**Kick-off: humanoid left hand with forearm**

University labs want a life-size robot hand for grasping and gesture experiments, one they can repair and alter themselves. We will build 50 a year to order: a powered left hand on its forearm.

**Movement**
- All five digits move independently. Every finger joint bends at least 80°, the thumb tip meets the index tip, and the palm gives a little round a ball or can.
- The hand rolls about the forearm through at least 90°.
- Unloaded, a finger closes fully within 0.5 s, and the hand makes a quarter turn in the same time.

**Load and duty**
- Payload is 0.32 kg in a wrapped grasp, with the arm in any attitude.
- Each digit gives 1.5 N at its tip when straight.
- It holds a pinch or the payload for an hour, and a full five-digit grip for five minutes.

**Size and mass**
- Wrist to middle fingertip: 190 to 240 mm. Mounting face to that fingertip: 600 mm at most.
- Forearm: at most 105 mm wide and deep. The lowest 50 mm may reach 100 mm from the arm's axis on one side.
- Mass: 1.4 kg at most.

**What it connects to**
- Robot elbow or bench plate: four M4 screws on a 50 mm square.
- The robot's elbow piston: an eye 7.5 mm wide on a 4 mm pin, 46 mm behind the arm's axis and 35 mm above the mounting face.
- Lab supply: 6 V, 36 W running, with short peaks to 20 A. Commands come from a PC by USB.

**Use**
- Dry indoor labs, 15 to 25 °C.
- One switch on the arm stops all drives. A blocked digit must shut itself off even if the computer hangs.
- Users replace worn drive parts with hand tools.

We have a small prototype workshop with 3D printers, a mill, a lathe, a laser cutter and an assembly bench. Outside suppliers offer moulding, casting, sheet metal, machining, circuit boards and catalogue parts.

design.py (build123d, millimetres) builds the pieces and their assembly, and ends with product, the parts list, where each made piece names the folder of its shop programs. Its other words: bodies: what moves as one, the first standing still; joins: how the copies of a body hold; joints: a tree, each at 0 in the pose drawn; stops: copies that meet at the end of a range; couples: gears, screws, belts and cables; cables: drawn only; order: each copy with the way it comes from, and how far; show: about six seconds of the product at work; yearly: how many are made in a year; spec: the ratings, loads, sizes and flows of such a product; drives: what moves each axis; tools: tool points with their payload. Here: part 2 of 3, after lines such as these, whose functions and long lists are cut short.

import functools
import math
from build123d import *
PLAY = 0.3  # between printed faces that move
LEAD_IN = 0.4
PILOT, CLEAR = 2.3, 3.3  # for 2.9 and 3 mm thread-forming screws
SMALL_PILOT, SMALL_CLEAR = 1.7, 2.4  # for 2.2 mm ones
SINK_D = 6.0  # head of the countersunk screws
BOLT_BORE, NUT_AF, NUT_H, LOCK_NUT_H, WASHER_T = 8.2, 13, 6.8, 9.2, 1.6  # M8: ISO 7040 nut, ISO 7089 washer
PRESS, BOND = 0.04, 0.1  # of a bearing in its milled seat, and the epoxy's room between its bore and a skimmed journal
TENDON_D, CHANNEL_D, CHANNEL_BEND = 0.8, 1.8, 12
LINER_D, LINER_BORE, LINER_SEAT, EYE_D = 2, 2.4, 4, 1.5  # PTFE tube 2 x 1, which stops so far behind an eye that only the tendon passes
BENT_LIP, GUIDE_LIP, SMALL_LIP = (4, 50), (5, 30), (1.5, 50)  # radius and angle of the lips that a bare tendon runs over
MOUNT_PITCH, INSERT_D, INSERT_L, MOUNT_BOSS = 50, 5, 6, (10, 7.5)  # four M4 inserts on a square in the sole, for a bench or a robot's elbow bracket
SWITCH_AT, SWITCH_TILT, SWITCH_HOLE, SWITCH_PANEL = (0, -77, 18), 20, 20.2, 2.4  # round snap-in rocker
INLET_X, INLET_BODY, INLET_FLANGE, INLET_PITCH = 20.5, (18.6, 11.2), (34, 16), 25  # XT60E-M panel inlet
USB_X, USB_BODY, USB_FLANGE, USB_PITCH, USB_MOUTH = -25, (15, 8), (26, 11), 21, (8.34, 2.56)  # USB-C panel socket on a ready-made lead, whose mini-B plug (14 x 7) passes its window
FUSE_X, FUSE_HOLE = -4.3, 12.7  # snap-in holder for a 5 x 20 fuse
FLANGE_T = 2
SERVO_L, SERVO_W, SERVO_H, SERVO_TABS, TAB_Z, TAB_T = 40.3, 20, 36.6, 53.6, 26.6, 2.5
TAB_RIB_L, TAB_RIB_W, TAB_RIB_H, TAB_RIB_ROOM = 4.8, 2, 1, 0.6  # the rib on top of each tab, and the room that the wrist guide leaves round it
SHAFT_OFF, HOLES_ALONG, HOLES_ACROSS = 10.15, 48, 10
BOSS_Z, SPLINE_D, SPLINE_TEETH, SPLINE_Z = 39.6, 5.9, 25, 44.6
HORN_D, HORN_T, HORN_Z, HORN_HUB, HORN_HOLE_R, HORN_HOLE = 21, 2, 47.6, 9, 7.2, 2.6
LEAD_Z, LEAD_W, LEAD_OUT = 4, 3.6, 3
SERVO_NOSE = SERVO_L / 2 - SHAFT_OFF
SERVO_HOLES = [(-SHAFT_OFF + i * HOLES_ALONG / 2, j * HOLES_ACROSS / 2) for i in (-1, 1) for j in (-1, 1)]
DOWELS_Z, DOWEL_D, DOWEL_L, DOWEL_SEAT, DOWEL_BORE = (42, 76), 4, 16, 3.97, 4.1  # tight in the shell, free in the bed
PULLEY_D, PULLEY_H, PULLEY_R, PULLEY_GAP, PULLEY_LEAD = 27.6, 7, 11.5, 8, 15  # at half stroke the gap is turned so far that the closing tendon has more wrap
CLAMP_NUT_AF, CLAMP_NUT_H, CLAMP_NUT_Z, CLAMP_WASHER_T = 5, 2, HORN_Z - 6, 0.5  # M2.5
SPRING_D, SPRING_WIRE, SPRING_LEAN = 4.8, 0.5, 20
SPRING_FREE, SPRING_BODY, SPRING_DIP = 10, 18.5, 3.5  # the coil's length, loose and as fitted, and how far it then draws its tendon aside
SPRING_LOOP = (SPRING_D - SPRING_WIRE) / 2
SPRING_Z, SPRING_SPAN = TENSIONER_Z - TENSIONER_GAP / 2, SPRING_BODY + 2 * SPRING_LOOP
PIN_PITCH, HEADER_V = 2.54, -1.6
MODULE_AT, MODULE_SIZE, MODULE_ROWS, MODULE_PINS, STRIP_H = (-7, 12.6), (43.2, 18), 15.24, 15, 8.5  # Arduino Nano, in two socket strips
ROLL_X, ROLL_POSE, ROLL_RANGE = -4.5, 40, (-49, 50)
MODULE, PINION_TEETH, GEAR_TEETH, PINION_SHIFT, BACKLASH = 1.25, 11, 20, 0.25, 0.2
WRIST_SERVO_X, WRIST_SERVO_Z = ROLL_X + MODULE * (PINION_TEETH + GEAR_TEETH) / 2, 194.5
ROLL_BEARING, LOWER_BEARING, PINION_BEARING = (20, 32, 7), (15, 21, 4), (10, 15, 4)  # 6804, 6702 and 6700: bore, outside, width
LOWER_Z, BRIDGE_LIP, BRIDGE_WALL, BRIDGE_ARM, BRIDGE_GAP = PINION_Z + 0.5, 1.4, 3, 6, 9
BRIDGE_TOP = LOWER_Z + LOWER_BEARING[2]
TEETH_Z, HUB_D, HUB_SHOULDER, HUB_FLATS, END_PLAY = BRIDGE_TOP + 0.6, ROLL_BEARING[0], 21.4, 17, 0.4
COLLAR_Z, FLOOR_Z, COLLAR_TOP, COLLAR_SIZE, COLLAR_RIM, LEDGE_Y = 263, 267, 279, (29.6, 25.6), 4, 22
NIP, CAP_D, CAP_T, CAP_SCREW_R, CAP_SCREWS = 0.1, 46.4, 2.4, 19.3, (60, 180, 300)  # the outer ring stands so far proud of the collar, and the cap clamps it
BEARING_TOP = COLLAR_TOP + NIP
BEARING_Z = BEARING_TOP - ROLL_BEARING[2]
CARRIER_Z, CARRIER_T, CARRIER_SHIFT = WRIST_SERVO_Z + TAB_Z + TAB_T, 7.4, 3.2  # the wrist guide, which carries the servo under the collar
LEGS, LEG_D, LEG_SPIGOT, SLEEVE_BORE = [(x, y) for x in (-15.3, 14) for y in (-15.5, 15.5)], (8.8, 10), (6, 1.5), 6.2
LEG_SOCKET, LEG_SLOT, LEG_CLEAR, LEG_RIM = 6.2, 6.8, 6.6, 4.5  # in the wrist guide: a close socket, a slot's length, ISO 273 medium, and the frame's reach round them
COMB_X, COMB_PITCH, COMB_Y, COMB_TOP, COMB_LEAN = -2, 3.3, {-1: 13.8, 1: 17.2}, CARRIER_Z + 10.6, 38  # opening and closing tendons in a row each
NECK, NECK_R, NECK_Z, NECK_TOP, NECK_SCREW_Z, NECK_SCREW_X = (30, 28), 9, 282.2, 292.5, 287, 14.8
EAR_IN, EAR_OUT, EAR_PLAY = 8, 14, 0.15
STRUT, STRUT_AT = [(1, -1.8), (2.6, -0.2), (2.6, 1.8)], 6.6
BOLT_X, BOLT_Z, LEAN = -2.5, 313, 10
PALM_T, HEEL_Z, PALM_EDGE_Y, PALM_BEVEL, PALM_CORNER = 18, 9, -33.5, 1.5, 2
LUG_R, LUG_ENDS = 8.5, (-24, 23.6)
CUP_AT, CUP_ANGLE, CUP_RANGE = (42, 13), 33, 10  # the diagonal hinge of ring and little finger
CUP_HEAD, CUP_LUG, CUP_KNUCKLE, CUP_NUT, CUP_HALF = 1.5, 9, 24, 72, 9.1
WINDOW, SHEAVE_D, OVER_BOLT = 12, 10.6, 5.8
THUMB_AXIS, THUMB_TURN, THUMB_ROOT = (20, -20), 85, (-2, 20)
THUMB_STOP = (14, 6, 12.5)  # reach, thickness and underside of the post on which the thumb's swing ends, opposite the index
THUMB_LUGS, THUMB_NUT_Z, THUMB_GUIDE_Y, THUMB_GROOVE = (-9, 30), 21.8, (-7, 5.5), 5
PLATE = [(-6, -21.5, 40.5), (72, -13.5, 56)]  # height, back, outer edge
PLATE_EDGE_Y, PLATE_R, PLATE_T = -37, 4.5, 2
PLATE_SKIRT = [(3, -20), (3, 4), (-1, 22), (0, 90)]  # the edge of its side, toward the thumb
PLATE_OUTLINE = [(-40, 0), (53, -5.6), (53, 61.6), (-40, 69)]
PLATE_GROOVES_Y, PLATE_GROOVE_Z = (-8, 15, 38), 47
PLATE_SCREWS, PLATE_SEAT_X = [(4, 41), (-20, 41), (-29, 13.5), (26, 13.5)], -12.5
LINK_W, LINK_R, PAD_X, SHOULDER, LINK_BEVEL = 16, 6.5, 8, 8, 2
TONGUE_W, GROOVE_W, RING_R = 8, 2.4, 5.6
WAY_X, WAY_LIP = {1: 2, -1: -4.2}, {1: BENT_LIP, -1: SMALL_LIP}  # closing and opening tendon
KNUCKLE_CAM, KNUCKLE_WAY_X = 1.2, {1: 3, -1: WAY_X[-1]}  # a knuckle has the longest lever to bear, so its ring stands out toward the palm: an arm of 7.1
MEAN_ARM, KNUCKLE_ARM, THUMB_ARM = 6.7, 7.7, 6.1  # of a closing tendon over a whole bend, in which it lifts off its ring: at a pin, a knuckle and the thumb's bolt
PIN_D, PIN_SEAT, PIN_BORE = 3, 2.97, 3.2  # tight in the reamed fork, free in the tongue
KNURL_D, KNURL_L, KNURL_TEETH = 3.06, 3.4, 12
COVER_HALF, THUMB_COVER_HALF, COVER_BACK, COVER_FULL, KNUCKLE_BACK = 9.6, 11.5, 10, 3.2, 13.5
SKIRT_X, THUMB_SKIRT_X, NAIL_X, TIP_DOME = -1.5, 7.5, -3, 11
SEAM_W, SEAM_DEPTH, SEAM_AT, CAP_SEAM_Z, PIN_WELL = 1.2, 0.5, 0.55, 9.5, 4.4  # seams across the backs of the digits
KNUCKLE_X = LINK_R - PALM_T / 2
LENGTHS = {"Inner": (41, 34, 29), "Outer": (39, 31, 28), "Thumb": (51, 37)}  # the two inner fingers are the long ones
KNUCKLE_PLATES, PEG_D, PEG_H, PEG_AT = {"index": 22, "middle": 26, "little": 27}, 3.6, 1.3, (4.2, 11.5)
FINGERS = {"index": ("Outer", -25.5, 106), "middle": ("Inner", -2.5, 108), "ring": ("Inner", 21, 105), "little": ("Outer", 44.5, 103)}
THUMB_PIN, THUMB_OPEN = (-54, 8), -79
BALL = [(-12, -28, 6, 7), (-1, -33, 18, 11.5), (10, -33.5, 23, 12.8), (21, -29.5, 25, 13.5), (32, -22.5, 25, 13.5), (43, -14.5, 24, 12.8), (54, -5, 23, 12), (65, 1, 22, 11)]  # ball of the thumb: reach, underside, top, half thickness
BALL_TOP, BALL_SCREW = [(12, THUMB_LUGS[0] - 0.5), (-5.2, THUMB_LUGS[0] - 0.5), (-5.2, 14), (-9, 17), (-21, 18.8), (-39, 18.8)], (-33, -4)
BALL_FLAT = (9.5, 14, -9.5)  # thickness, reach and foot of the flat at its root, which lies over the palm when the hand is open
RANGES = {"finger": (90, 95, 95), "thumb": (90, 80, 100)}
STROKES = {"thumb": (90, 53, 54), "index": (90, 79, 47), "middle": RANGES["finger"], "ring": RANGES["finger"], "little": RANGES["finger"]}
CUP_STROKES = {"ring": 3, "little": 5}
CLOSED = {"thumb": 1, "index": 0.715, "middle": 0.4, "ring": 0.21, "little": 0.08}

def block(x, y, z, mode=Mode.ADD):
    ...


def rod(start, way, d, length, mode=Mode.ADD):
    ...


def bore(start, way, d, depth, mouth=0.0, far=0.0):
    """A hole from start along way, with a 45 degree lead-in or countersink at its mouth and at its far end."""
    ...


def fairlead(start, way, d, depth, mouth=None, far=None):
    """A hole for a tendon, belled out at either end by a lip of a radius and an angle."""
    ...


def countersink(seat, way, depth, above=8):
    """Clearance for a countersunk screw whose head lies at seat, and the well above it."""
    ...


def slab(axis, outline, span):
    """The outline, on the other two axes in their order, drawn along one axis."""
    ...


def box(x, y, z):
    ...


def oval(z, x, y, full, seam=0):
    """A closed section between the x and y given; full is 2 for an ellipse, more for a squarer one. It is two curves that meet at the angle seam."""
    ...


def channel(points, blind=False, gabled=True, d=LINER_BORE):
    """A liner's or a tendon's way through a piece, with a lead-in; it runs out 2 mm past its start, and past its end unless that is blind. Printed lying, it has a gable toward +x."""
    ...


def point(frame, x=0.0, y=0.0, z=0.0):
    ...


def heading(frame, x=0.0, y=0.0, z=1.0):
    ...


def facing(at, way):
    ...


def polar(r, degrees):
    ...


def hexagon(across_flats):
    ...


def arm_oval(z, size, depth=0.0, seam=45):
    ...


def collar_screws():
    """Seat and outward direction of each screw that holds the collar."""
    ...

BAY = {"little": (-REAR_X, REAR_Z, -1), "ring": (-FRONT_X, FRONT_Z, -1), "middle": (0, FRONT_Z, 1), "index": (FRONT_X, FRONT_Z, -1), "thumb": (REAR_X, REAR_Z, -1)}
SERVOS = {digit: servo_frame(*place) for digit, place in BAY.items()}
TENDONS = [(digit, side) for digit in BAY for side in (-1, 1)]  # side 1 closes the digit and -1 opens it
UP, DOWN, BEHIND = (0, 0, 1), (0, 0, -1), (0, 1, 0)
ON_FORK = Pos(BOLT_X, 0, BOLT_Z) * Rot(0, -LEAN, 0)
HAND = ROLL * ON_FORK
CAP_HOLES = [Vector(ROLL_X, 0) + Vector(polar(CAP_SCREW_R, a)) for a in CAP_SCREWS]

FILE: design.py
def make_collar():
    """It holds the upper bearings of gear and pinion, and so their centres; bearing bridge and servo hang from its four legs."""
    tips = CARRIER_Z + CARRIER_T - LEG_SPIGOT[1]
    with BuildPart() as collar:
        add(Solid.make_loft([arm_oval(z, COLLAR_SIZE, depth) for z, depth in ((COLLAR_Z, 0.7), (COLLAR_Z + 0.5, 0.2), (COLLAR_TOP - 2, 0.2), (COLLAR_TOP, 1.5))], ruled=True))
        with BuildSketch(Plane.XY.offset(COLLAR_Z)) as room:  # for the gears
            add(Face(arm_oval(0, COLLAR_SIZE, COLLAR_RIM)))
            with Locations(*LEGS):
                Circle(LEG_D[1] / 2, mode=Mode.SUBTRACT)
            fillet(room.vertices(), 1.5)
        extrude(amount=FLOOR_Z - COLLAR_Z, dir=UP, mode=Mode.SUBTRACT)
        for x, y in LEGS:  # each has a shoulder for the bridge, and ends as a spigot in the wrist guide
            add(Solid.make_cone(LEG_D[0] / 2, LEG_D[1] / 2, COLLAR_Z - BRIDGE_TOP, Plane((x, y, BRIDGE_TOP))))
            rod((x, y, tips + 0.3), UP, LEG_SPIGOT[0], BRIDGE_TOP - tips)
            add(Solid.make_cone(LEG_SPIGOT[0] / 2 - 0.3, LEG_SPIGOT[0] / 2, 0.3, Plane((x, y, tips))))
            bore((x, y, tips), UP, PILOT, 9)
        bore((ROLL_X, 0, COLLAR_TOP), DOWN, ROLL_BEARING[1] - PRESS, COLLAR_TOP - BEARING_Z, LEAD_IN)
        rod((ROLL_X, 0, BEARING_Z), DOWN, ROLL_BEARING[1] - 4, 0.5, Mode.SUBTRACT)
        bore((ROLL_X, 0, FLOOR_Z), UP, HUB_SHOULDER + 0.5, BEARING_Z - FLOOR_Z)
        bore((WRIST_SERVO_X, 0, FLOOR_Z), UP, PINION_BEARING[1] - PRESS, PINION_BEARING[2], 0.3)
        rod((WRIST_SERVO_X, 0, FLOOR_Z), UP, PINION_BEARING[1] - 2, BEARING_Z - FLOOR_Z + 0.6, Mode.SUBTRACT)
        for at in CAP_HOLES:
            bore((at.X, at.Y, COLLAR_TOP), DOWN, PILOT, 9, 0.3)
        for seat, out in collar_screws():
            bore(seat, -out, PILOT, 12.8)
    return collar.part


def make_bearing_cap():
    """It bears on the outer ring only."""
    with BuildPart() as cap:
        rod((ROLL_X, 0, BEARING_TOP), UP, CAP_D, CAP_T)
        chamfer(cap.faces().sort_by(Axis.Z)[-1].edges(), 0.3)
        bore((ROLL_X, 0, BEARING_TOP), UP, ROLL_BEARING[1] - 3.5, CAP_T)
        for at in CAP_HOLES:
            countersink((at.X, at.Y, BEARING_TOP + CAP_T), DOWN, CAP_T, 1)
    return cap.part


def make_bearing_bridge():
    """The seat of the gear's lower bearing, open where the pinion passes. Its sleeves slide onto the collar's legs, and the wrist guide's screws clamp them."""
    foot, under = CARRIER_Z + CARRIER_T, LOWER_Z - BRIDGE_LIP
    with BuildPart() as bridge:
        rod((ROLL_X, 0, under), UP, LOWER_BEARING[1] + 2 * BRIDGE_WALL, BRIDGE_TOP - under)
        for x, y in LEGS:
            arm = Pos(ROLL_X, 0) * Rot(0, 0, math.degrees(math.atan2(y, x - ROLL_X)))
            add(arm * box((0, math.hypot(x - ROLL_X, y)), (-BRIDGE_ARM / 2, BRIDGE_ARM / 2), (under, BRIDGE_TOP)))
            rod((x, y, foot), UP, LEG_D[0], BRIDGE_TOP - foot)
            bore((x, y, BRIDGE_TOP), DOWN, SLEEVE_BORE, BRIDGE_TOP - foot, 0.3)
        bore((ROLL_X, 0, BRIDGE_TOP), DOWN, LOWER_BEARING[1] - PRESS, LOWER_BEARING[2], 0.3)
        bore((ROLL_X, 0, under), UP, LOWER_BEARING[1] - 2, BRIDGE_LIP)
        block((ROLL_X, WRIST_SERVO_X), (-BRIDGE_GAP / 2, BRIDGE_GAP / 2), (under, BRIDGE_TOP), Mode.SUBTRACT)
        rod((WRIST_SERVO_X, 0, under), UP, MODULE * (PINION_TEETH + 2 + 2 * PINION_SHIFT) + 1, BRIDGE_TOP - under, Mode.SUBTRACT)
        rod((WRIST_SERVO_X, 0, under), UP, HORN_D + 0.8, LOWER_Z - under, Mode.SUBTRACT)
    return bridge.part


def comb_way(digit, side):
    """A liner's bend in the wrist guide, toward the gear's bore."""
    x, y, rise = COMB_X + (list(BAY).index(digit) - 2) * COMB_PITCH, COMB_Y[side], 2.8
    lean = Vector(ROLL_X - x, -y).normalized() * rise * math.tan(math.radians(COMB_LEAN))
    return [(x, y, CARRIER_Z), (x, y, COMB_TOP - rise), (x + lean.X, y + lean.Y, COMB_TOP)]


def make_wrist_guide():  # a frame on the servo's tabs
    nose, top = WRIST_SERVO_X + SERVO_NOSE, CARRIER_Z + CARRIER_T
    rear, half, reach = nose - SERVO_L, SERVO_W / 2 + 0.15, 2 * COMB_PITCH + 2.2
    (x0, _), *_, (x1, y) = LEGS
    edge, deep = y + LEG_RIM, LEG_SPIGOT[1] + 0.2
    side_line = [(nose + 6.9, 6), (nose + 4.5, 9.5), (x1 + 3.5, y + 3), (x1 + 1.5, edge), (6, edge), (3, LEDGE_Y - EAR_PLAY), (-5, LEDGE_Y - EAR_PLAY), (-8, edge), (x0 - 1.5, edge), (x0 - 4, y + 2.4), (rear - 7, 8)]
    with BuildPart() as guide:
        add(slab("z", side_line + [(u, -v) for u, v in side_line[::-1]], (CARRIER_Z, top)))
        block((COMB_X - reach, COMB_X + reach), (half, edge), (top, COMB_TOP))
        block((rear - 0.15, nose + 0.15), (-half, half), (CARRIER_Z, COMB_TOP), Mode.SUBTRACT)  # fits the servo's case, and so places the pinion
        groove = TAB_RIB_W / 2 + TAB_RIB_ROOM
        block((-40, 40), (-groove, groove), (CARRIER_Z, CARRIER_Z + TAB_RIB_H + TAB_RIB_ROOM), Mode.SUBTRACT)  # clears the ribs, so that the servo's tabs seat flat
        block((x0 + 6, x1 - 6), (-y - 1.5, -half - 2), (CARRIER_Z, top), Mode.SUBTRACT)
        for u, v in SERVO_HOLES:
            bore((WRIST_SERVO_X + u, v, CARRIER_Z), UP, PILOT, CARRIER_T, LEAD_IN)
        bore((x1, -y, top), DOWN, LEG_SOCKET, deep, 0.3)  # a socket and a slot at either side of the pinion place the frame on the collar's legs
        with BuildSketch(Plane.XY.offset(top)):
            with Locations((x1, y)):
                SlotOverall(LEG_SLOT, LEG_SOCKET, rotation=90)
        extrude(amount=-deep, mode=Mode.SUBTRACT)
        chamfer(guide.edges(Select.LAST).group_by(Axis.Z)[-1], 0.3)
        for side in (-1, 1):  # the far legs only clamp it
            bore((x0, side * y, top), DOWN, LEG_CLEAR, deep, 0.3)
        for at in LEGS:
            bore((*at, top), DOWN, CLEAR, CARRIER_T)
        for tendon in TENDONS:
            channel(comb_way(*tendon), gabled=False)
    return guide.part


def make_wrist_fork():
    with BuildPart() as fork:
        with BuildSketch(Plane.XY.offset(NECK_Z)):
            RectangleRounded(*NECK, NECK_R)
        extrude(amount=BOLT_Z + 20 - NECK_Z)
        high = HEEL_Z - 0.1
        top, back, front = ([point(ON_FORK, x, 0, z).X, point(ON_FORK, x, 0, z).Z] for x, z in ((-9, high), (-9, -12), (9, high)))
        add(slab("y", [(-20, NECK_Z), (20, NECK_Z), (20, NECK_TOP), (11, NECK_TOP), front, top, back, (-15.5, NECK_TOP), (-20, NECK_TOP)], (-20, 20)), mode=Mode.INTERSECT)
        block((-20, 20), (-EAR_IN, EAR_IN), (NECK_TOP, BOLT_Z + 20), Mode.SUBTRACT)
        for side in (-1, 1):  # struts between the ears, over and under the bolt, bear its grip and part the liners
            add(Pos(point(ON_FORK, z=side * STRUT_AT)) * slab("y", STRUT + [(-x, z) for x, z in STRUT[::-1]], (-EAR_IN, EAR_IN)))
        for side in (-1, 1):  # lead-ins for the palm's lugs
            add(ON_FORK * slab("x", [(side * (EAR_OUT - 1.5), high + 1), (side * (EAR_OUT + 1), high + 1), (side * (EAR_OUT + 1), high - 3.5)], (-20, 20)), mode=Mode.SUBTRACT)
        rod((0, 0, BEARING_TOP), UP, HUB_D + 3.6, NECK_Z - BEARING_TOP)  # stands on the bearing's inner ring
        add(Solid.make_cylinder(HUB_D / 2 - 0.1, NECK_TOP - BEARING_TOP + 2, Plane.XY.offset(BEARING_TOP - 1)) & box((-20, 20), (-HUB_FLATS / 2 - 0.1, HUB_FLATS / 2 + 0.1), (0, NECK_TOP + 0.2)), mode=Mode.SUBTRACT)
        for side in (-1, 1):
            bore((BOLT_X, side * EAR_OUT, BOLT_Z), (0, -side, 0), BOLT_BORE, EAR_OUT - EAR_IN, LEAD_IN, LEAD_IN)
            countersink((side * NECK_SCREW_X, 0, NECK_SCREW_Z), (-side, 0, 0), 6, 1)
    return fork.part


# ---------------------------------------------------------------- finger links and their covers
def tongue(frame, cam=0.0):
    """Adds a hinge's tongue about the pin at frame, slotted down to the ring that the tendons run over; cam draws both out toward the pad."""
    def disc(r):
        round_one = Solid.make_cylinder(r, TONGUE_W, Plane((0, -TONGUE_W / 2, 0), z_dir=(0, 1, 0)))
        return round_one + box((0, cam), (-TONGUE_W / 2, TONGUE_W / 2), (-r, r)) + Pos(cam, 0, 0) * round_one if cam else round_one
    blade = disc(LINK_R) + box((-LINK_R, LINK_R), (-TONGUE_W / 2, TONGUE_W / 2), (-SHOULDER, 0))
    add(frame * (blade - (box((-9, 9), (-GROOVE_W / 2, GROOVE_W / 2), (-9, 9)) - disc(RING_R))))
    bore(point(frame, 0, -TONGUE_W / 2), heading(frame, 0, 1, 0), PIN_BORE, TONGUE_W, 0.3, 0.3)


def link_stock(end, pad):
    """A link from its round root to end, bevelled at the back and rounded at the pad."""
    with BuildPart(mode=Mode.PRIVATE) as stock:
        with BuildSketch(Plane.XZ):
            with BuildLine():
                ThreePointArc((-LINK_R, 0), (0, -LINK_R), (LINK_R, 0))
                Polyline((LINK_R, 0), (LINK_R, end + 4), (-LINK_R, end + 4), (-LINK_R, 0))
            make_face()
        extrude(amount=LINK_W / 2, both=True)
        chamfer(stock.faces().filter_by(Axis.Y).edges(), LINK_BEVEL)
        block((-20, 20), (-20, 20), (end, end + 10), Mode.SUBTRACT)
        if pad:
            rows = [(SHOULDER + 1, 6, 5.5), (SHOULDER + 4, PAD_X, 7.6), (end - 4, PAD_X, 7.6), (end - 1, 6, 5.5)]
            add(Solid.make_loft([oval(z, (-3, x), (-half, half), 3.2) for z, x, half in rows], ruled=True))
    return stock.part


def fork():
    half = TONGUE_W / 2 + PLAY
    block((-12, 12), (-half, half), (-12, SHOULDER), Mode.SUBTRACT)
    bore((0, -LINK_W / 2, 0), (0, 1, 0), PIN_SEAT, LINK_W, 0.3, 0.3)


def link(length, root_x=WAY_X):
    with BuildPart() as part:
        add(link_stock(length - SHOULDER, True))
        fork()
        tongue(Pos(0, 0, length))
        for side in (-1, 1):
            start, end = Vector(root_x[side], 0, SHOULDER), Vector(WAY_X[side], 0, length - SHOULDER)
            way, past = (end - start).normalized(), 0.15 * (start.X != end.X)
            fairlead(start - way * past, way, CHANNEL_D, (end - start).length + 2 * past, WAY_LIP[side], WAY_LIP[side])
    return part.part


def tip_body(length):
    """The fingertip's outer body, which the link and its cover share."""
    dome = [(length - TIP_DOME * (1 - math.sin(t)), math.cos(t) ** 0.7) for t in (0, 0.3, 0.6, 0.88, 1.15, 1.36, 1.5)]
    straight = round((length - TIP_DOME) / 4)
    rows = [(k * (length - TIP_DOME + 1) / straight - 1, 1) for k in range(straight)] + dome
    return Solid.make_loft([oval(z, (-1 - (COVER_BACK - 1) * f, -1 + (PAD_X + 1) * f), (-COVER_HALF * f, COVER_HALF * f), COVER_FULL) for z, f in rows])


KNOT_Z, KNOT_L = SHOULDER + 4.5, 4  # the tendons are knotted in a well that is open below the pad, so that a line is renewed with the cover on


def tip_link(length):
    with BuildPart() as part:
        add(link_stock(SHOULDER + 3, False))
        add(tip_body(length) & slab("y", [(NAIL_X, SHOULDER), (5, SHOULDER), (12, SHOULDER + 9), (12, length + 1), (NAIL_X, length + 1)], (-12, 12)))
        block((-LINK_R, NAIL_X), (-4.8, 4.8), (SHOULDER + 3, KNOT_Z + 7))
        fork()
        block((-LINK_R - 1, PAD_X + 1), (-2.2, 2.2), (KNOT_Z, KNOT_Z + KNOT_L), Mode.SUBTRACT)
        for side in (-1, 1):
            fairlead((WAY_X[side], 0, SHOULDER), UP, CHANNEL_D, KNOT_Z - SHOULDER, WAY_LIP[side])
    return part.part


def link_room(z0, z1, back):
    """The inside of a cover: the link's section with play at its sides."""
    side, corner = LINK_W / 2 + PLAY, LINK_W / 2 - LINK_BEVEL + PLAY
    return slab("z", [(-back, -corner), (-back, corner), (LINK_BEVEL - back, side), (15, side), (15, -side), (LINK_BEVEL - back, -side)], (z0, z1))


def cover_outline(length, skirt):
    """Covers meet end to end when the finger is straight; past the pins they draw back for the bend."""
    back = 1.22 * max(skirt, 0)
    ends = [(0, 0), (skirt, back), (skirt, length - back), (0, length)] if back else [(skirt, 0), (skirt, length)]
    return slab("y", [(-20, 0), *ends, (-20, length)], (-15, 15))


def seam(z, front, half):
    """The V-shaped line across a cover's back."""
    rows = [(z - SEAM_W, -SEAM_DEPTH), (z, SEAM_DEPTH), (z + SEAM_W, -SEAM_DEPTH)]
    core = Solid.make_loft([oval(at, (depth - COVER_BACK, front), (depth - half, half - depth), COVER_FULL) for at, depth in rows], ruled=True)
    add(box((-20, -LINK_R - PLAY), (-15, 15), (z - SEAM_W + 0.05, z + SEAM_W - 0.05)) - core, mode=Mode.SUBTRACT)


def cover(length, skirt=SKIRT_X, knuckle=COVER_BACK, half=COVER_HALF, front=COVER_BACK + 1):
    swell = (knuckle - COVER_BACK) / 3
    backs = [0, 0.1, 0.2, 0.1, 0.2 * swell, 1.6 * swell, 3 * swell, 1.8 * swell]
    with BuildPart() as part:
        add(Solid.make_loft([oval(-1 + (length + 2) * k / 7, (-COVER_BACK - b, front), (-half - b / 8, half + b / 8), COVER_FULL) for k, b in enumerate(backs)]))
        add(cover_outline(length, skirt), mode=Mode.INTERSECT)
        add([link_room(-1, length + 1, LINK_R), link_room(-1, SHOULDER - 0.5, LINK_R + PLAY), link_room(length - SHOULDER + 0.5, length + 1, LINK_R + PLAY)], mode=Mode.SUBTRACT)
        seam(SEAM_AT * length, front, half)
        if skirt > 0:  # the thumb's deep skirt leaves its pin in view
            rod((0, -20, 0), BEHIND, PIN_WELL, 40, Mode.SUBTRACT)
    return part.part


def tip_cover(length):
    with BuildPart() as part:
        add(tip_body(length) & box((-20, NAIL_X), (-15, 15), (0, length + 1)))
        add([link_room(-1, SHOULDER - 0.5, LINK_R + PLAY), link_room(-1, SHOULDER + 3.2, LINK_R)], mode=Mode.SUBTRACT)
        block((-LINK_R, 0), (-5, 5), (SHOULDER, KNOT_Z + 7.2), Mode.SUBTRACT)
        seam(CAP_SEAM_Z, PAD_X, COVER_HALF)
    return part.part


def knuckle_plate(length):
    """On the back of a knuckle, about its pin; the first cover stops against its end."""
    rows = [(-length * (1 - k / 4), back, half) for k, (back, half) in enumerate(((10, 7.6), (12, 9), (12, 9.2), (11.3, 9.2), (COVER_BACK + 0.4, 9.2)))]
    with BuildPart() as plate:
        add(Solid.make_loft([oval(z, (-back, 0), (-half, half), COVER_FULL) for z, back, half in rows]))
        add(slab("y", [(-LINK_R, -40), (-LINK_R, -SHOULDER + 0.5), (-LINK_R - PLAY, -SHOULDER + 1), (-LINK_R - PLAY, 1), (5, 1), (5, -40)], (-15, 15)), mode=Mode.SUBTRACT)
        for side in (-1, 1):
            add(Solid.make_cone(PEG_D / 2 - 0.1, PEG_D / 2 - 0.1 - PEG_H, PEG_H, Plane((-LINK_R, side * PEG_AT[0], -PEG_AT[1]), z_dir=(1, 0, 0))))
    return plate.part


def make_inner_first_link(): return link(LENGTHS["Inner"][0], KNUCKLE_WAY_X)
def make_inner_second_link(): return link(LENGTHS["Inner"][1])
def make_inner_tip_link(): return tip_link(LENGTHS["Inner"][2])
def make_outer_first_link(): return link(LENGTHS["Outer"][0], KNUCKLE_WAY_X)
def make_outer_second_link(): return link(LENGTHS["Outer"][1])
def make_outer_tip_link(): return tip_link(LENGTHS["Outer"][2])
def make_thumb_first_link(): return link(LENGTHS["Thumb"][0])
def make_thumb_tip_link(): return tip_link(LENGTHS["Thumb"][1])
def make_inner_first_cover(): return cover(LENGTHS["Inner"][0], knuckle=KNUCKLE_BACK)
def make_inner_second_cover(): return cover(LENGTHS["Inner"][1])
def make_inner_tip_cover(): return tip_cover(LENGTHS["Inner"][2])
def make_outer_first_cover(): return cover(LENGTHS["Outer"][0], knuckle=KNUCKLE_BACK)
def make_outer_second_cover(): return cover(LENGTHS["Outer"][1])
def make_outer_tip_cover(): return tip_cover(LENGTHS["Outer"][2])
def make_thumb_first_cover(): return cover(LENGTHS["Thumb"][0], skirt=THUMB_SKIRT_X, half=THUMB_COVER_HALF, front=COVER_BACK + 5)
def make_thumb_tip_cover(): return tip_cover(LENGTHS["Thumb"][1])
def make_index_knuckle_plate(): return knuckle_plate(KNUCKLE_PLATES["index"])
def make_middle_knuckle_plate(): return knuckle_plate(KNUCKLE_PLATES["middle"])
def make_little_knuckle_plate(): return knuckle_plate(KNUCKLE_PLATES["little"])


# ---------------------------------------------------------------- palm
CUP = Pos(0, *CUP_AT) * Rot(CUP_ANGLE, 0, 0)  # z along the diagonal bolt from under its head, y toward the segments
CUP_START = {"little": CUP_LUG + PLAY, "ring": CUP_LUG + CUP_KNUCKLE + 2 * PLAY}
CUP_END = CUP_LUG + 2 * CUP_KNUCKLE + 3 * PLAY
CUP_WALL = -CUP_HALF - PLAY
KNUCKLES = {finger: Pos(KNUCKLE_X, y, z) for finger, (_, y, z) in FINGERS.items()}
THUMB = Pos(*THUMB_AXIS, 0) * Rot(0, 0, 90 + THUMB_TURN)  # the thumb stands out along -x
THUMB_KNUCKLE = Pos(THUMB_PIN[0], 0, THUMB_PIN[1]) * Rot(0, THUMB_OPEN, 0)
THUMB_TENDON_Z = sum(THUMB_ROOT) / 2


def on_cup(along, across):
    at = point(CUP, 0, across, along)
    return at.Y, at.Z


# Each finger's tendons through the palm and its segment, as y and z. The liners of ring and little finger end in the palm: from there
# their tendons run bare, one over the diagonal bolt and one under it, and so work that hinge both ways like any other
CROSSINGS = {finger: (on_cup(CUP_START[finger] + a, CUP_WALL), on_cup(CUP_START[finger] + b, 6.5)) for finger, (a, b) in {"ring": (8.5, 14), "little": (12, 13.5)}.items()}


def on_crossing(finger, end, past):
    """On the line by which a tendon crosses the hinge, so far past the palm's wall (end 0) or the segment's (end 1)."""
    a, b = (Vector(p) for p in CROSSINGS[finger])
    return tuple((a, b)[end] + (b - a).normalized() * past)[:2]


PALM_WAYS = {"index": [(-5.4, HEEL_Z), (-5.4, 15), (-13, 45), (-25.5, 80)],
             "middle": [(-1.8, HEEL_Z), (-1.8, 17), (-7, 48), (-12, 78), (-2.5, 91)],
             "ring": [(1.8, HEEL_Z), (1.8, 16), on_crossing("ring", 0, -8), on_crossing("ring", 0, -LINER_SEAT)],
             "little": [(5.4, HEEL_Z), (5.4, 13), on_crossing("little", 0, -LINER_SEAT)]}
SEGMENT_WAYS = {"ring": [CROSSINGS["ring"][1], on_crossing("ring", 1, 3), (21, 88)], "little": [CROSSINGS["little"][1], on_crossing("little", 1, 11), (44.5, 86)]}


def palm_way(finger, side):
    """side: 1 for the closing tendon, -1 for the opening one."""
    way = [(side * OVER_BOLT, y, z) for y, z in PALM_WAYS[finger]]
    return way if finger in SEGMENT_WAYS else to_knuckle(way, finger, side)


def segment_way(finger, side):
    return to_knuckle([(side * OVER_BOLT, y, z) for y, z in SEGMENT_WAYS[finger]], finger, side)


def to_knuckle(way, finger, side):
    end = point(KNUCKLES[finger], KNUCKLE_WAY_X[side], 0, -SHOULDER - LINER_SEAT)
    bent = [(end.X, y, z) if z > 70 or k == len(way) - 1 else (x, y, z) for k, (x, y, z) in enumerate(way)]
    return bent + [tuple(end)]


def thumb_guide_way(side):
    x, y = THUMB_AXIS[0] - 2.5 + side * 2.5, THUMB_GUIDE_Y[1] - 2.5
    return [(x, y, 1), (x, y, THUMB_TENDON_Z), (x, THUMB_GUIDE_Y[0] + 2, THUMB_TENDON_Z)]


def post_top(finger):
    """The two corners of a knuckle's post, from the thumb's side."""
    _, y, z = FINGERS[finger]
    return [(y - LINK_W / 2, z - SHOULDER), (y + LINK_W / 2, z - SHOULDER)]


def palm_plate(outline, fingers, rounded):
    """A flat part of the palm with bevelled edges and a knuckle for each finger; so many corners are rounded, from the first on."""
    half = PALM_T / 2
    plate = slab("x", outline, (-half, half))
    plate = plate.fillet(PALM_CORNER, [plate.edges().sort_by_distance((0, *corner))[0] for corner in outline[:rounded]])
    add(plate.chamfer(PALM_BEVEL, None, plate.faces().sort_by(Axis.X)[-1].edges()))
    for finger in fingers:
        frame = KNUCKLES[finger]
        add(frame * slab("y", [(LINK_R, -SHOULDER), (LINK_R, 0), (20, 0), (20, -SHOULDER - 40)], (-11.5, 12.5)), mode=Mode.SUBTRACT)
        tongue(frame, KNUCKLE_CAM)
        for side in (-1, 1):
            bore(point(frame, -LINK_R, side * PEG_AT[0], -PEG_AT[1]), (1, 0, 0), PEG_D - 2 * PEG_H, PEG_H + 0.3, PEG_H)
            fairlead(point(frame, KNUCKLE_WAY_X[side], 0, -SHOULDER), DOWN, EYE_D, LINER_SEAT + 0.5, WAY_LIP[side])


def make_palm():
    half, (tx, ty), inside = PALM_T / 2, THUMB_AXIS, EAR_OUT + EAR_PLAY
    seat = (HEEL_Z - on_cup(CUP_HEAD, 0)[1]) / math.sin(math.radians(CUP_ANGLE))  # where the bolt's seat meets the heel
    outline = [on_cup(CUP_HEAD, 9), on_cup(CUP_HEAD, seat), (PALM_EDGE_Y, HEEL_Z), (PALM_EDGE_Y, 66), *post_top("index"), (post_top("index")[1][0], 88), (post_top("middle")[0][0], 90), *post_top("middle"),
               (9.5, 80), on_cup(70, 7), on_cup(CUP_END, 7), on_cup(CUP_END, CUP_WALL), on_cup(CUP_LUG, CUP_WALL), on_cup(CUP_LUG, 9)]
    with BuildPart() as palm:
        palm_plate(outline, ("index", "middle"), 1)
        for y0, y1 in ((LUG_ENDS[0], -inside), (inside, LUG_ENDS[1])):  # lugs astride the wrist fork
            rod((0, y0, 0), (0, 1, 0), 2 * LUG_R, y1 - y0)
            add(slab("y", [(-half, -3), (-half, HEEL_Z + 2), (LUG_R, HEEL_Z + 2), (LUG_R, 0), (0, -LUG_R), (-3.6, -LUG_R + 0.6)], (y0, y1)))
        for z0, z1, r in ((THUMB_LUGS[0], THUMB_ROOT[0] - PLAY, 8), (THUMB_ROOT[1] + PLAY, THUMB_LUGS[1], 9.3)):  # lugs for the thumb
            rod((tx, ty, z0), (0, 0, 1), 2 * r, z1 - z0)
            block((-half if z0 < 0 else 0, tx), (LUG_ENDS[0], -inside) if z0 < 0 else (ty - r, ty + r), (z0, z1))
        reach, thick, under = THUMB_STOP  # the closing tendon swings the thumb's base onto this post, which then bears its moment about the bolt
        add(THUMB * box((-reach, tx - half + 2), (-LINK_W / 2 - thick, -LINK_W / 2), (under, THUMB_ROOT[1] + 2)))
        rod((tx, ty, THUMB_ROOT[0] - PLAY), (0, 0, 1), 17.4, THUMB_ROOT[1] - THUMB_ROOT[0] + 2 * PLAY, Mode.SUBTRACT)
        add(slab("y", [(half - 2, HEEL_Z), (half + 0.5, HEEL_Z), (half + 0.5, 1), (tx + 3, 1), (tx + 3, 14), (half - 2, 30)], THUMB_GUIDE_Y))  # turns the thumb's tendons
        catch = (LUG_ENDS[0] - 6, LUG_ENDS[0])  # holds the wrist nut by its flats
        add(box((-half, 4), catch, (0, HEEL_Z + 1)) - slab("y", hexagon(NUT_AF + 0.2), catch))
        for y0, y1 in ((LUG_ENDS[0], -inside), (inside, LUG_ENDS[1])):
            bore((0, y0, 0), BEHIND, BOLT_BORE, y1 - y0, LEAD_IN, LEAD_IN)
        bore((tx, ty, THUMB_LUGS[0]), (0, 0, 1), BOLT_BORE, 42, LEAD_IN)
        add(Pos(tx, ty) * slab("z", hexagon(NUT_AF + 0.2), (THUMB_NUT_Z, THUMB_LUGS[1] + 1)), mode=Mode.SUBTRACT)
        bore(point(CUP, z=CUP_HEAD), heading(CUP), BOLT_BORE, 80.6, LEAD_IN)
        pocket = hexagon(NUT_AF + 0.2)
        add(CUP * slab("z", [(12, pocket[1][1]), *pocket[2:5], (12, pocket[4][1])], (CUP_NUT, CUP_NUT + LOCK_NUT_H + 0.2)), mode=Mode.SUBTRACT)
        for y, z in PLATE_SCREWS:
            bore((-half, y, z), (1, 0, 0), PILOT, 11, LEAD_IN)
        for side in (-1, 1):
            channel(thumb_guide_way(side), blind=True)
            fairlead((thumb_guide_way(side)[-1][0], THUMB_GUIDE_Y[0], THUMB_TENDON_Z), BEHIND, EYE_D, 2.3, (2, 55))
            for finger in FINGERS:
                channel(palm_way(finger, side), blind=True)
            for finger in CROSSINGS:  # the eyes at which the liners stop
                mouth, seat = (Vector(side * OVER_BOLT, *on_crossing(finger, 0, past)) for past in (0.6, -LINER_SEAT - 0.4))
                fairlead(mouth, (seat - mouth).normalized(), EYE_D, (seat - mouth).length, GUIDE_LIP)
    return palm.part


def segment(finger, outline):
    """A hinged part of the palm: two cheeks on the diagonal bolt, and a window between them in which the tendons pass the bolt."""
    start, half = CUP_START[finger], PALM_T / 2
    lean = math.tan(math.radians(CUP_RANGE))
    with BuildPart() as part:
        palm_plate([on_cup(start, -CUP_HALF), on_cup(start + CUP_KNUCKLE, -CUP_HALF), *outline], (finger,), 2)
        add(CUP * slab("z", [(1.4, -CUP_HALF), (half + 1, -CUP_HALF + (half - 0.4) * lean), (half + 1, -12), (1.4, -12)], (start - 1, start + CUP_KNUCKLE + 1)), mode=Mode.SUBTRACT)
        add(CUP * box((-12, 12), (-12, 6.5), (start + (CUP_KNUCKLE - WINDOW) / 2, start + (CUP_KNUCKLE + WINDOW) / 2)), mode=Mode.SUBTRACT)
        for z in (start, start + (CUP_KNUCKLE + WINDOW) / 2):
            bore(point(CUP, z=z), heading(CUP), BOLT_BORE, (CUP_KNUCKLE - WINDOW) / 2, LEAD_IN, LEAD_IN)
        for side in (-1, 1):
            channel(segment_way(finger, side), blind=True, d=CHANNEL_D)
    return part.part


def make_ring_segment():
    return segment("ring", [on_cup(CUP_START["ring"] + CUP_KNUCKLE, 9.3), (12.8, 76), *post_top("ring"), (33.3, 72), on_cup(CUP_START["ring"], 11.5)])

def make_little_segment():
    return segment("little", [on_cup(CUP_START["little"] + CUP_KNUCKLE, 14.5), *post_top("little"), (53, 62), on_cup(CUP_START["little"], 11)])


def plate_body(depth):
    sections = []
    for z, back, edge in PLATE:
        with BuildSketch(Plane.XY.offset(z), mode=Mode.PRIVATE) as section:
            with Locations(((back + 20) / 2, (PLATE_EDGE_Y + edge) / 2)):
                RectangleRounded(20 - back - 2 * depth, edge - PLATE_EDGE_Y - 2 * depth, PLATE_R - depth)
        sections.append(section.sketch.face().outer_wire())
    return Solid.make_loft(sections, ruled=True)


def make_back_plate():
    back = -PALM_T / 2
    (z0, x0, _), (z1, x1, _) = PLATE
    face_x = lambda z: x0 + (x1 - x0) * (z - z0) / (z1 - z0)
    (y0, low0), (y1, low1), (_, high1), (_, high0) = PLATE_OUTLINE
    with BuildPart() as plate:
        add(plate_body(0) & slab("x", PLATE_OUTLINE, (-30, 20)) & slab("y", [(-30, -20), *PLATE_SKIRT, (-30, 90)], (-50, 70)))
        block((back, 9), (PALM_EDGE_Y - 0.4, 70), (-20, 90), Mode.SUBTRACT)
        add(plate_body(PLATE_T) & slab("x", [(y0, low0 + 2), (y1, low1 + 2), (y1, high1 - 2), (y0, high0 - 2)], (-30, back + 1)), mode=Mode.SUBTRACT)
        block((back - 3, 5), (PALM_EDGE_Y, LUG_ENDS[1] + 12), (-20, 8), Mode.SUBTRACT)
        block((-7, 5), (PLATE_EDGE_Y + 1.2, 0), (-20, 7), Mode.SUBTRACT)  # clears the wrist nut and the bolt's tip
        for y, z in PLATE_SCREWS:  # bosses
            rod((face_x(z) + 1, y, z), (1, 0, 0), 10, back - 1.6 - face_x(z) - 1)
            add(Solid.make_cone(5, 4.2, 1.6, Plane((back - 1.6, y, z), z_dir=(1, 0, 0))))
            countersink((PLATE_SEAT_X, y, z), (1, 0, 0), 5, 12)
        for y in PLATE_GROOVES_Y:
            add(slab("y", [(face_x(PLATE_GROOVE_Z) - 1, PLATE_GROOVE_Z), (face_x(PLATE_GROOVE_Z) + 1, PLATE_GROOVE_Z), (face_x(80) + 1, 80), (face_x(80) - 1, 80)], (y - 0.8, y + 0.8)), mode=Mode.SUBTRACT)
    return plate.part


def thumb_base_outline(grow=0.0):
    low, high = THUMB_ROOT
    ends = [point(THUMB_KNUCKLE, x, 0, -SHOULDER) for x in (LINK_R + grow, -LINK_R - grow)]
    return [(0, low - grow), (0, high + grow), (-30, high + grow), (-39, high - 2 + grow), *[(p.X, p.Z) for p in ends], (-41 - grow, -7.5 - grow), (-22, -9 - grow), (-12 + grow, low - grow)]


def thumb_base_way(side):
    """Straight, from the groove round the bolt to the knuckle."""
    return [Vector(-LINK_W / 2, 0 if side > 0 else SHEAVE_D / 2, THUMB_TENDON_Z), point(THUMB_KNUCKLE, WAY_X[side], 0, -SHOULDER)]


def make_thumb_base():
    half, (low, high) = LINK_W / 2, THUMB_ROOT
    with BuildPart() as base:
        add(slab("y", thumb_base_outline(), (-half, half)))
        chamfer([e for e in base.faces().filter_by(Axis.Y).edges() if e.center().X < -1], PALM_BEVEL)
        rod((0, 0, low), (0, 0, 1), LINK_W, high - low)
        z0, z1 = THUMB_TENDON_Z - THUMB_GROOVE / 2, THUMB_TENDON_Z + THUMB_GROOVE / 2
        sheave = Solid.make_cylinder(SHEAVE_D / 2, THUMB_GROOVE + 1, Plane.XY.offset(z0)) + Solid.make_cone(half - 0.2, SHEAVE_D / 2, 2.5, Plane.XY.offset(z0 - 2.5))
        add(box((-half, 10), (-10, 10), (z0 - 2.5, z1)) - sheave, mode=Mode.SUBTRACT)  # leaves the ring that the tendons run over
        bore((0, 0, low), (0, 0, 1), BOLT_BORE, high - low, LEAD_IN, LEAD_IN)
        tongue(THUMB_KNUCKLE)
        bore((BALL_SCREW[0], half, BALL_SCREW[1]), (0, -1, 0), PILOT, 11, LEAD_IN)
        for side in (-1, 1):
            start, end = thumb_base_way(side)
            way = (end - start).normalized()
            fairlead(start - way * 0.4, way, CHANNEL_D, (end - start).length + 1, WAY_LIP[side], WAY_LIP[side])
    return base.part


BALL_SEAT_Y, BALL_POCKET = LINK_W / 2 + 3, [(-10, -11.4), (-10, -29), (-21, -25), (-32, -18), (-38, -13.5), (-38, -11.4)]


def make_thumb_plate():
    half = LINK_W / 2
    along = Plane((0, 0, 0), x_dir=(0, 0, 1), z_dir=(-1, 0, 0)).location
    wedge = [point(THUMB_KNUCKLE, x, 0, z) for x, z in ((9, -8), (0, 0), (-20, 0))]
    with BuildPart() as plate:
        add(along * Solid.make_loft([oval(reach, (low, high), (-thick, thick), 3) for reach, low, high, thick in BALL]))
        add(slab("y", [(12, -50), *BALL_TOP, *[(p.X, p.Z) for p in wedge], (wedge[2].X, -50)], (-half, 20)), mode=Mode.INTERSECT)
        add(slab("y", thumb_base_outline(0.2), (-20, half)), mode=Mode.SUBTRACT)
        add(slab("y", BALL_POCKET, (-20, half)), mode=Mode.SUBTRACT)
        block((-60, -25), (-20, half), (THUMB_PIN[1], 40), Mode.SUBTRACT)
        add(THUMB_KNUCKLE * box((-LINK_R - PLAY, 20), (-20, half + PLAY), (-SHOULDER - 0.5, 1)), mode=Mode.SUBTRACT)
        for r, z in ((half + 0.6, THUMB_LUGS[0] - 0.5), (7, THUMB_LUGS[0] - 8.6)):  # room for the lug and the bolt's head
            rod((0, 0, z), (0, 0, 1), 2 * r, 60, Mode.SUBTRACT)
            block((-r, 12), (-20, 0), (z, 40), Mode.SUBTRACT)
        block((2.5, 12), (-20, 20), (THUMB_LUGS[0] - 8.6, 40), Mode.SUBTRACT)
        add(box((0, 12), (-20, 20), (-50, 0)) - Pos(-3.6, 1.5, -51) * Solid.make_cylinder(11.6, 52), mode=Mode.SUBTRACT)  # its heel clears the wrist fork
        thick, reach, foot = BALL_FLAT
        flat = slab("z", [(12, thick), (-reach, thick), (-reach - 6, thick + 6), (12, thick + 6)], (-50, 40))
        add(flat & slab("x", [(thick, 40), (thick, foot), (thick + 6, foot - 6), (thick + 6, 40)], (-30, 12)), mode=Mode.SUBTRACT)
        rod(THUMB_KNUCKLE.position, BEHIND, PIN_WELL, 20, Mode.SUBTRACT)
        countersink((BALL_SCREW[0], BALL_SEAT_Y, BALL_SCREW[1]), (0, -1, 0), 5)
    return plate.part


# ---------------------------------------------------------------- bought parts
def make_servo():
    rear = SERVO_NOSE - SERVO_L
    with BuildPart() as case:
        with BuildSketch():
            with Locations((-SHAFT_OFF, 0)):
                RectangleRounded(SERVO_L, SERVO_W, 1.5)
        extrude(amount=SERVO_H)
        add(slab("y", [(rear - 1, SERVO_H - 3.5), (rear + 6, SERVO_H + 0.5), (rear - 1, SERVO_H + 0.5)], (-12, 12)), mode=Mode.SUBTRACT)
        with BuildSketch(Plane.XY.offset(TAB_Z)):
            with Locations((-SHAFT_OFF, 0)):
                RectangleRounded(SERVO_TABS, SERVO_W - 1.5, 3)
            with Locations(*SERVO_HOLES):
                Circle(2, mode=Mode.SUBTRACT)
        extrude(amount=TAB_T)
        block((rear - TAB_RIB_L, SERVO_NOSE + TAB_RIB_L), (-TAB_RIB_W / 2, TAB_RIB_W / 2), (TAB_Z + TAB_T, TAB_Z + TAB_T + TAB_RIB_H))
        rod((0, 0, SERVO_H), (0, 0, 1), 18, 1.5)
        rod((-9, 0, SERVO_H), (0, 0, 1), 9, 1.5)
        rod((0, 0, SERVO_H), (0, 0, 1), 13, BOSS_Z - SERVO_H)
        block((SERVO_NOSE - 1, SERVO_NOSE + LEAD_OUT), (-LEAD_W / 2, LEAD_W / 2), (LEAD_Z - 2, LEAD_Z + 2))
        bore((0, 0, BOSS_Z), (0, 0, -1), 6.1, 10)
        rod((0, 0, BOSS_Z - 10), (0, 0, 1), 9.1, 2.1, Mode.SUBTRACT)
    return case.part


def spline_outline():
    return [polar(SPLINE_D / 2 - 0.25 * (k % 2), 180 * k / SPLINE_TEETH) for k in range(2 * SPLINE_TEETH)]


def make_servo_shaft():
    with BuildPart() as shaft:
        rod((0, 0, BOSS_Z - 9.95), (0, 0, 1), 9, 2)
        rod((0, 0, BOSS_Z - 9.95), (0, 0, 1), 6, 10.45)
        add(slab("z", spline_outline(), (BOSS_Z + 0.5, SPLINE_Z)))
        bore((0, 0, SPLINE_Z), (0, 0, -1), 3, 7)
    return shaft.part


def make_horn():
    with BuildPart() as horn:
        rod((0, 0, HORN_Z - HORN_T), (0, 0, 1), HORN_D, HORN_T)
        rod((0, 0, BOSS_Z + 0.9), (0, 0, 1), HORN_HUB, 6)
        add(slab("z", spline_outline(), (BOSS_Z, SPLINE_Z)), mode=Mode.SUBTRACT)
        bore((0, 0, HORN_Z), (0, 0, -1), 3.2, 4)
        for k in range(4):
            bore((*polar(HORN_HOLE_R, 90 * k), HORN_Z), DOWN, HORN_HOLE, HORN_T)
    return horn.part


def make_spring():
    """Extension spring with its loops in line; the origin is the middle of the lower one."""
    with BuildPart() as spring:
        rod((0, 0, SPRING_LOOP), (0, 0, 1), SPRING_D, SPRING_BODY)
        bore((0, 0, SPRING_LOOP + SPRING_WIRE), (0, 0, 1), SPRING_D - 2 * SPRING_WIRE, SPRING_BODY - 2 * SPRING_WIRE)
        for z in (0, SPRING_SPAN):
            add(Solid.make_torus(SPRING_LOOP, SPRING_WIRE / 2, Plane((0, 0, z), z_dir=(1, 0, 0))))
    return spring.part


def screw(profile, recess):
    """A screw from its half section, with a cross recess (width, floor)."""
    with BuildPart() as part:
        with BuildSketch(Plane.XZ):
            Polygon(*profile, align=None)
        revolve(axis=Axis.Z)
        w, floor = recess
        for x, y in ((w / 2, w / 9), (w / 9, w / 2)):
            block((-x, x), (-y, y), (floor, 9), Mode.SUBTRACT)
    return part.part


def pan_screw(d, length, head, high, tip):
    return screw([(0, -length), (tip[0] / 2, -length), (d / 2, tip[1] - length), (d / 2, 0), (head / 2, 0), (head / 2, 0.55 * high), (0.32 * head, high), (0, high)], (0.52 * head, 0.45 * high))


def tapping_screw(d, length):
    return pan_screw(d, length, 1.9 * d, 0.83 * d, (0.2 * d, 0.8 * d))


def sunk_screw(length):
    return screw([(0, -length), (0.1, -length), (1.5, 3.6 - length), (1.5, -1.5), (SINK_D / 2, 0), (0, 0)], (2.8, -1.1))


def bolt(length):
    with BuildPart() as part:
        with BuildSketch(Plane.XZ):
            Polygon((0, -length), (3.4, -length), (4, 0.6 - length), (4, 0), (6.5, 0), (6.5, 7.2), (5.8, 8), (0, 8), align=None)
        revolve(axis=Axis.Z)
        add(slab("z", hexagon(6), (3.6, 9)), mode=Mode.SUBTRACT)
    return part.part


def make_lock_nut():
    with BuildPart() as nut:
        with BuildSketch(Plane.XZ):
            Polygon((4, 0), (6.4, 0), (7.7, 0.9), (7.7, NUT_H - 0.9), (6.4, NUT_H), (6.1, NUT_H), (6.1, LOCK_NUT_H - 0.9), (5.2, LOCK_NUT_H), (4, LOCK_NUT_H), align=None)
        revolve(axis=Axis.Z)
        add(slab("z", hexagon(NUT_AF), (-1, 12)), mode=Mode.INTERSECT)
    return nut.part


def ring(inside, outside, high):
    with BuildPart() as part:
        rod((0, 0, 0), UP, outside, high)
        bore((0, 0, 0), UP, inside, high)
    return part.part


def bearing_ring(size, outer):
    """One ring of a shielded ball bearing; the outer one includes the shields."""
    d, big, wide = size
    between = d + 0.32 * (big - d)
    return ring(between + 0.4, big, wide) if outer else ring(d, between, wide)


def make_clamp_nut():
    with BuildPart() as nut:
        add(slab("z", hexagon(CLAMP_NUT_AF), (0, CLAMP_NUT_H)))
        bore((0, 0, 0), UP, 2.5, CLAMP_NUT_H)
    return nut.part


def make_insert():
    with BuildPart() as insert:
        rod((0, 0, 0), DOWN, INSERT_D, INSERT_L)
        bore((0, 0, 0), DOWN, 4, INSERT_L)
    return insert.part


def make_dowel():
    with BuildPart() as dowel:
        rod((0, 0, 0), UP, DOWEL_D, DOWEL_L)
        chamfer(dowel.edges().filter_by(GeomType.CIRCLE), 0.4)
    return dowel.part


def make_pin():
    """The knurled end, at z = 0, goes in last and bites into one ear of the fork."""
    with BuildPart() as pin:
        rod((0, 0, 0), (0, 0, 1), PIN_D, LINK_W)
        chamfer(pin.edges().filter_by(GeomType.CIRCLE), 0.3)
        add(slab("z", [polar(KNURL_D / 2 - 0.15 * (k % 2), 180 * k / KNURL_TEETH) for k in range(2 * KNURL_TEETH)], (0.4, KNURL_L)))
    return pin.part


def make_switch():
    with BuildPart() as switch:
        with BuildSketch(Plane.XZ):
            Polygon((0, -14), (9.6, -14), (10, -6), (10.5, -SWITCH_PANEL - 0.05), (10, -SWITCH_PANEL - 0.05), (10, 0), (11.5, 0), (11.5, 1.2), (10.5, 2), (7.6, 2), (7, 4), (0, 4.6), align=None)
        revolve(axis=Axis.Z)
        add(slab("x", [(-9, 5), (0, 3), (9, 2.2), (9, 6), (-9, 6)], (-7.8, 7.8)), mode=Mode.SUBTRACT)
        for side in (-1, 1):
            block((side * 3.6, side * 4.4), (-2.4, 2.4), (-21, -14))
    return switch.part


def make_fuse_holder():
    r, barb = FUSE_HOLE / 2 - 0.1, -SWITCH_PANEL - 0.05
    with BuildPart() as holder:
        with BuildSketch(Plane.XZ):
            Polygon((0, -22), (r - 0.4, -22), (r, -6), (r + 0.5, barb), (r, barb), (r, 0), (7.3, 0), (7.3, 2), (5, 2), (5, 5), (0, 5), align=None)
        revolve(axis=Axis.Z)
        block((-6, 6), (-0.6, 0.6), (3.8, 6), Mode.SUBTRACT)
        for side in (-1, 1):
            block((side * 2.7, side * 3.3), (-1.4, 1.4), (-27, -22))
    return holder.part


def panel_socket(body, flange, pitch, hole, depth, tails, mouth):
    w, h = body
    with BuildPart() as part:
        with BuildSketch():
            RectangleRounded(*flange, 2)
            with Locations((-pitch / 2, 0), (pitch / 2, 0)):
                Circle(hole / 2, mode=Mode.SUBTRACT)
        extrude(amount=FLANGE_T)
        block((-w / 2, w / 2), (-h / 2, h / 2), (-depth, 0))
        with BuildSketch(Plane.XY.offset(FLANGE_T)):
            RectangleRounded(*mouth, 1.2)
        extrude(amount=-7, mode=Mode.SUBTRACT)
        for x in tails:
            rod((x, 0, -depth - 3), (0, 0, 1), 3.5 if x else 1, depth + 3)
    return part.part


def make_inlet(): return panel_socket(INLET_BODY, INLET_FLANGE, INLET_PITCH, CLEAR, 10, (-3.6, 3.6), (15.8, 8.4))
def make_usb_socket(): return panel_socket(USB_BODY, USB_FLANGE, USB_PITCH, SMALL_CLEAR, 11, (0,), USB_MOUTH)


def make_header():
    """Three pins at 2.54 with a keying ramp, on the board's top face."""
    with BuildPart() as header:
        block((-2.9, 2.9), (-3.8, 3.8), (0, 3.2))
        block((1.9, 2.9), (-2.5, 2.5), (3.2, 11))
        for k in (-1, 0, 1):
            block((-0.32, 0.32), (k * PIN_PITCH - 0.32, k * PIN_PITCH + 0.32), (3.2, 10.5))
    return header.part


PLUG_TOP, POWER_TOP, MODULE_TOP, PIN_SIDE, PIN_L = 16, 16, 4.1, 0.64, 6


def make_servo_plug():
    with BuildPart() as plug:
        block((-2.4, 1.9), (-4, 4), (3.2, PLUG_TOP))
        for k in (-1, 0, 1):
            block((-0.3, 0.3), (k * PIN_PITCH - 0.3, k * PIN_PITCH + 0.3), (3, 11), Mode.SUBTRACT)
    return plug.part


def xt30(grow, z):
    w, l = 2 + grow, 4.5 + grow
    return slab("z", [(w, l), (-w, l), (-w, 1.3 - l), (1.3 - w, -l), (w - 1.3, -l), (w, 1.3 - l)], z)


def make_power_header():
    with BuildPart() as header:
        add(xt30(0.6, (0, 10.5)))
        add(xt30(0, (4, 11)), mode=Mode.SUBTRACT)
    return header.part


def make_power_plug():
    with BuildPart() as plug:
        add([xt30(0.02, (4, 10.5)), xt30(0.6, (10.5, POWER_TOP))])
    return plug.part


def make_controller():
    (l, w), rows = MODULE_SIZE, MODULE_ROWS / 2
    with BuildPart() as module:
        block((-l / 2, l / 2), (-w / 2, w / 2), (2.5, MODULE_TOP))
        for side in (-1, 1):
            block((-MODULE_PINS * PIN_PITCH / 2, MODULE_PINS * PIN_PITCH / 2), (side * rows - 1.25, side * rows + 1.25), (0, 2.5))
        with Locations((0, 0, -PIN_L / 2)):
            with GridLocations(PIN_PITCH, MODULE_ROWS, MODULE_PINS, 2):
                Box(PIN_SIDE, PIN_SIDE, PIN_L)
        add(slab("z", [(-1, -5), (4, 0), (-1, 5), (-6, 0)], (MODULE_TOP, MODULE_TOP + 1)))
        block((-l / 2, -l / 2 + 2 * PIN_PITCH), (-1.5 * PIN_PITCH, 1.5 * PIN_PITCH), (MODULE_TOP, MODULE_TOP + 2.5))  # ICSP header
        for u, v in [(-l / 2 + i * PIN_PITCH, j * PIN_PITCH) for i in (0.5, 1.5) for j in (-1, 0, 1)]:
            block((u - 0.32, u + 0.32), (v - 0.32, v + 0.32), (MODULE_TOP + 2.5, MODULE_TOP + 8.5))
        block((l / 2 - 8, l / 2 + 1), (-3.9, 3.9), (MODULE_TOP, MODULE_TOP + 4))
        block((l / 2 - 5, l / 2 + 2), (-3.4, 3.4), (MODULE_TOP + 0.5, MODULE_TOP + 3.5), Mode.SUBTRACT)
    return module.part


def make_socket_strip():
    with BuildPart() as strip:
        block((-MODULE_PINS * PIN_PITCH / 2, MODULE_PINS * PIN_PITCH / 2), (-1.25, 1.25), (0, STRIP_H))
        with Locations((0, 0, STRIP_H)):
            with GridLocations(PIN_PITCH, 0, MODULE_PINS, 1):
                Box(PIN_SIDE - 0.04, PIN_SIDE - 0.04, 2 * PIN_L + 1, mode=Mode.SUBTRACT)
    return strip.part


def make_usb_plug():
    """Right-angle mini-B, in the controller's coordinates."""
    end = MODULE_SIZE[0] / 2 + 1
    with BuildPart() as plug:
        block((end - 6, end), (-3.42, 3.42), (MODULE_TOP + 0.48, MODULE_TOP + 3.52))
        block((end, end + 8), (-8, 5), (MODULE_TOP - 1.5, MODULE_TOP + 5.5))
    return plug.part


# ---------------------------------------------------------------- the pose
def kind(digit):
    return "thumb" if digit == "thumb" else "finger"


def bends(digit):
    return [CLOSED[digit] * stroke for stroke in STROKES[digit]]


def cupped(finger):
    """The frame of a finger's part of the palm."""
    return HAND * CUP * Rot(0, 0, -CLOSED[finger] * CUP_STROKES[finger]) * CUP.inverse() if finger in CUP_START else HAND


def chain(digit):
    """For each hinge of a digit that has a pin: the frame of its tongue, and that of the link on it."""
    if digit == "thumb":
        frame, lengths, angles = HAND * THUMB * THUMB_KNUCKLE, LENGTHS["Thumb"], bends(digit)[1:]
    else:
        frame, lengths, angles = cupped(digit) * KNUCKLES[digit], LENGTHS[FINGERS[digit][0]], bends(digit)
    out = []
    for length, angle in zip(lengths, angles):
        out.append((frame, frame * Rot(0, angle, 0)))
        frame = out[-1][1] * Pos(0, 0, length)
    return out


CHAINS = {digit: chain(digit) for digit in CLOSED}
PARTS = {digit: ("first", "tip") if digit == "thumb" else ("first", "second", "tip") for digit in CLOSED}
CLOSING_SIDE = {digit: 1 if x > 0 else -1 for digit, (x, _, _) in BAY.items()}  # the side of its pulley at which a closing tendon leaves


def pulley_travel(digit, angles=None):
    """Degrees of the servo for a digit's whole stroke, or for those angles: the tendon that each hinge takes, over the pulley's radius."""
    arms = (THUMB_ARM if digit == "thumb" else KNUCKLE_ARM, MEAN_ARM, MEAN_ARM)
    return (sum(a * r for a, r in zip(angles or STROKES[digit], arms)) + CUP_STROKES.get(digit, 0) * OVER_BOLT) / PULLEY_R


PULLEYS = {digit: SERVOS[digit] * Rot(0, 0, 180 * (BAY[digit][2] > 0) + CLOSING_SIDE[digit] * (CLOSED[digit] * pulley_travel(digit) - pulley_travel(digit, RANGES[kind(digit)]) / 2 + PULLEY_LEAD)) for digit in BAY}

# ---------------------------------------------------------------- every copy, its body and its step of assembly
places, bodies, joins = {}, {"forearm": []}, []


def xyz(v):
    return [round(c, 4) for c in Vector(v)]


def put(piece, frame=Pos(), body="forearm", joined=None):
    places.setdefault(piece, []).append(frame)
    copy = f"{piece}-{len(places[piece])}"
    bodies.setdefault(body, []).append(copy)
    if joined:
        joins.append([copy, *joined])
    return copy


def step(copies, way=None, travel=30):
    copies = [copies] if isinstance(copies, str) else list(copies)
    return {"put": copies} if way is None else {"put": copies, "from": xyz(way), "travel": travel}


def group(name, steps, way, travel):
    return [{"group": name, "steps": steps}, step("@" + name, way, travel)]


def screws(piece, seats, way, body="forearm"):
    return step([put(piece, facing(seat, way), body) for seat in seats], way, 20)
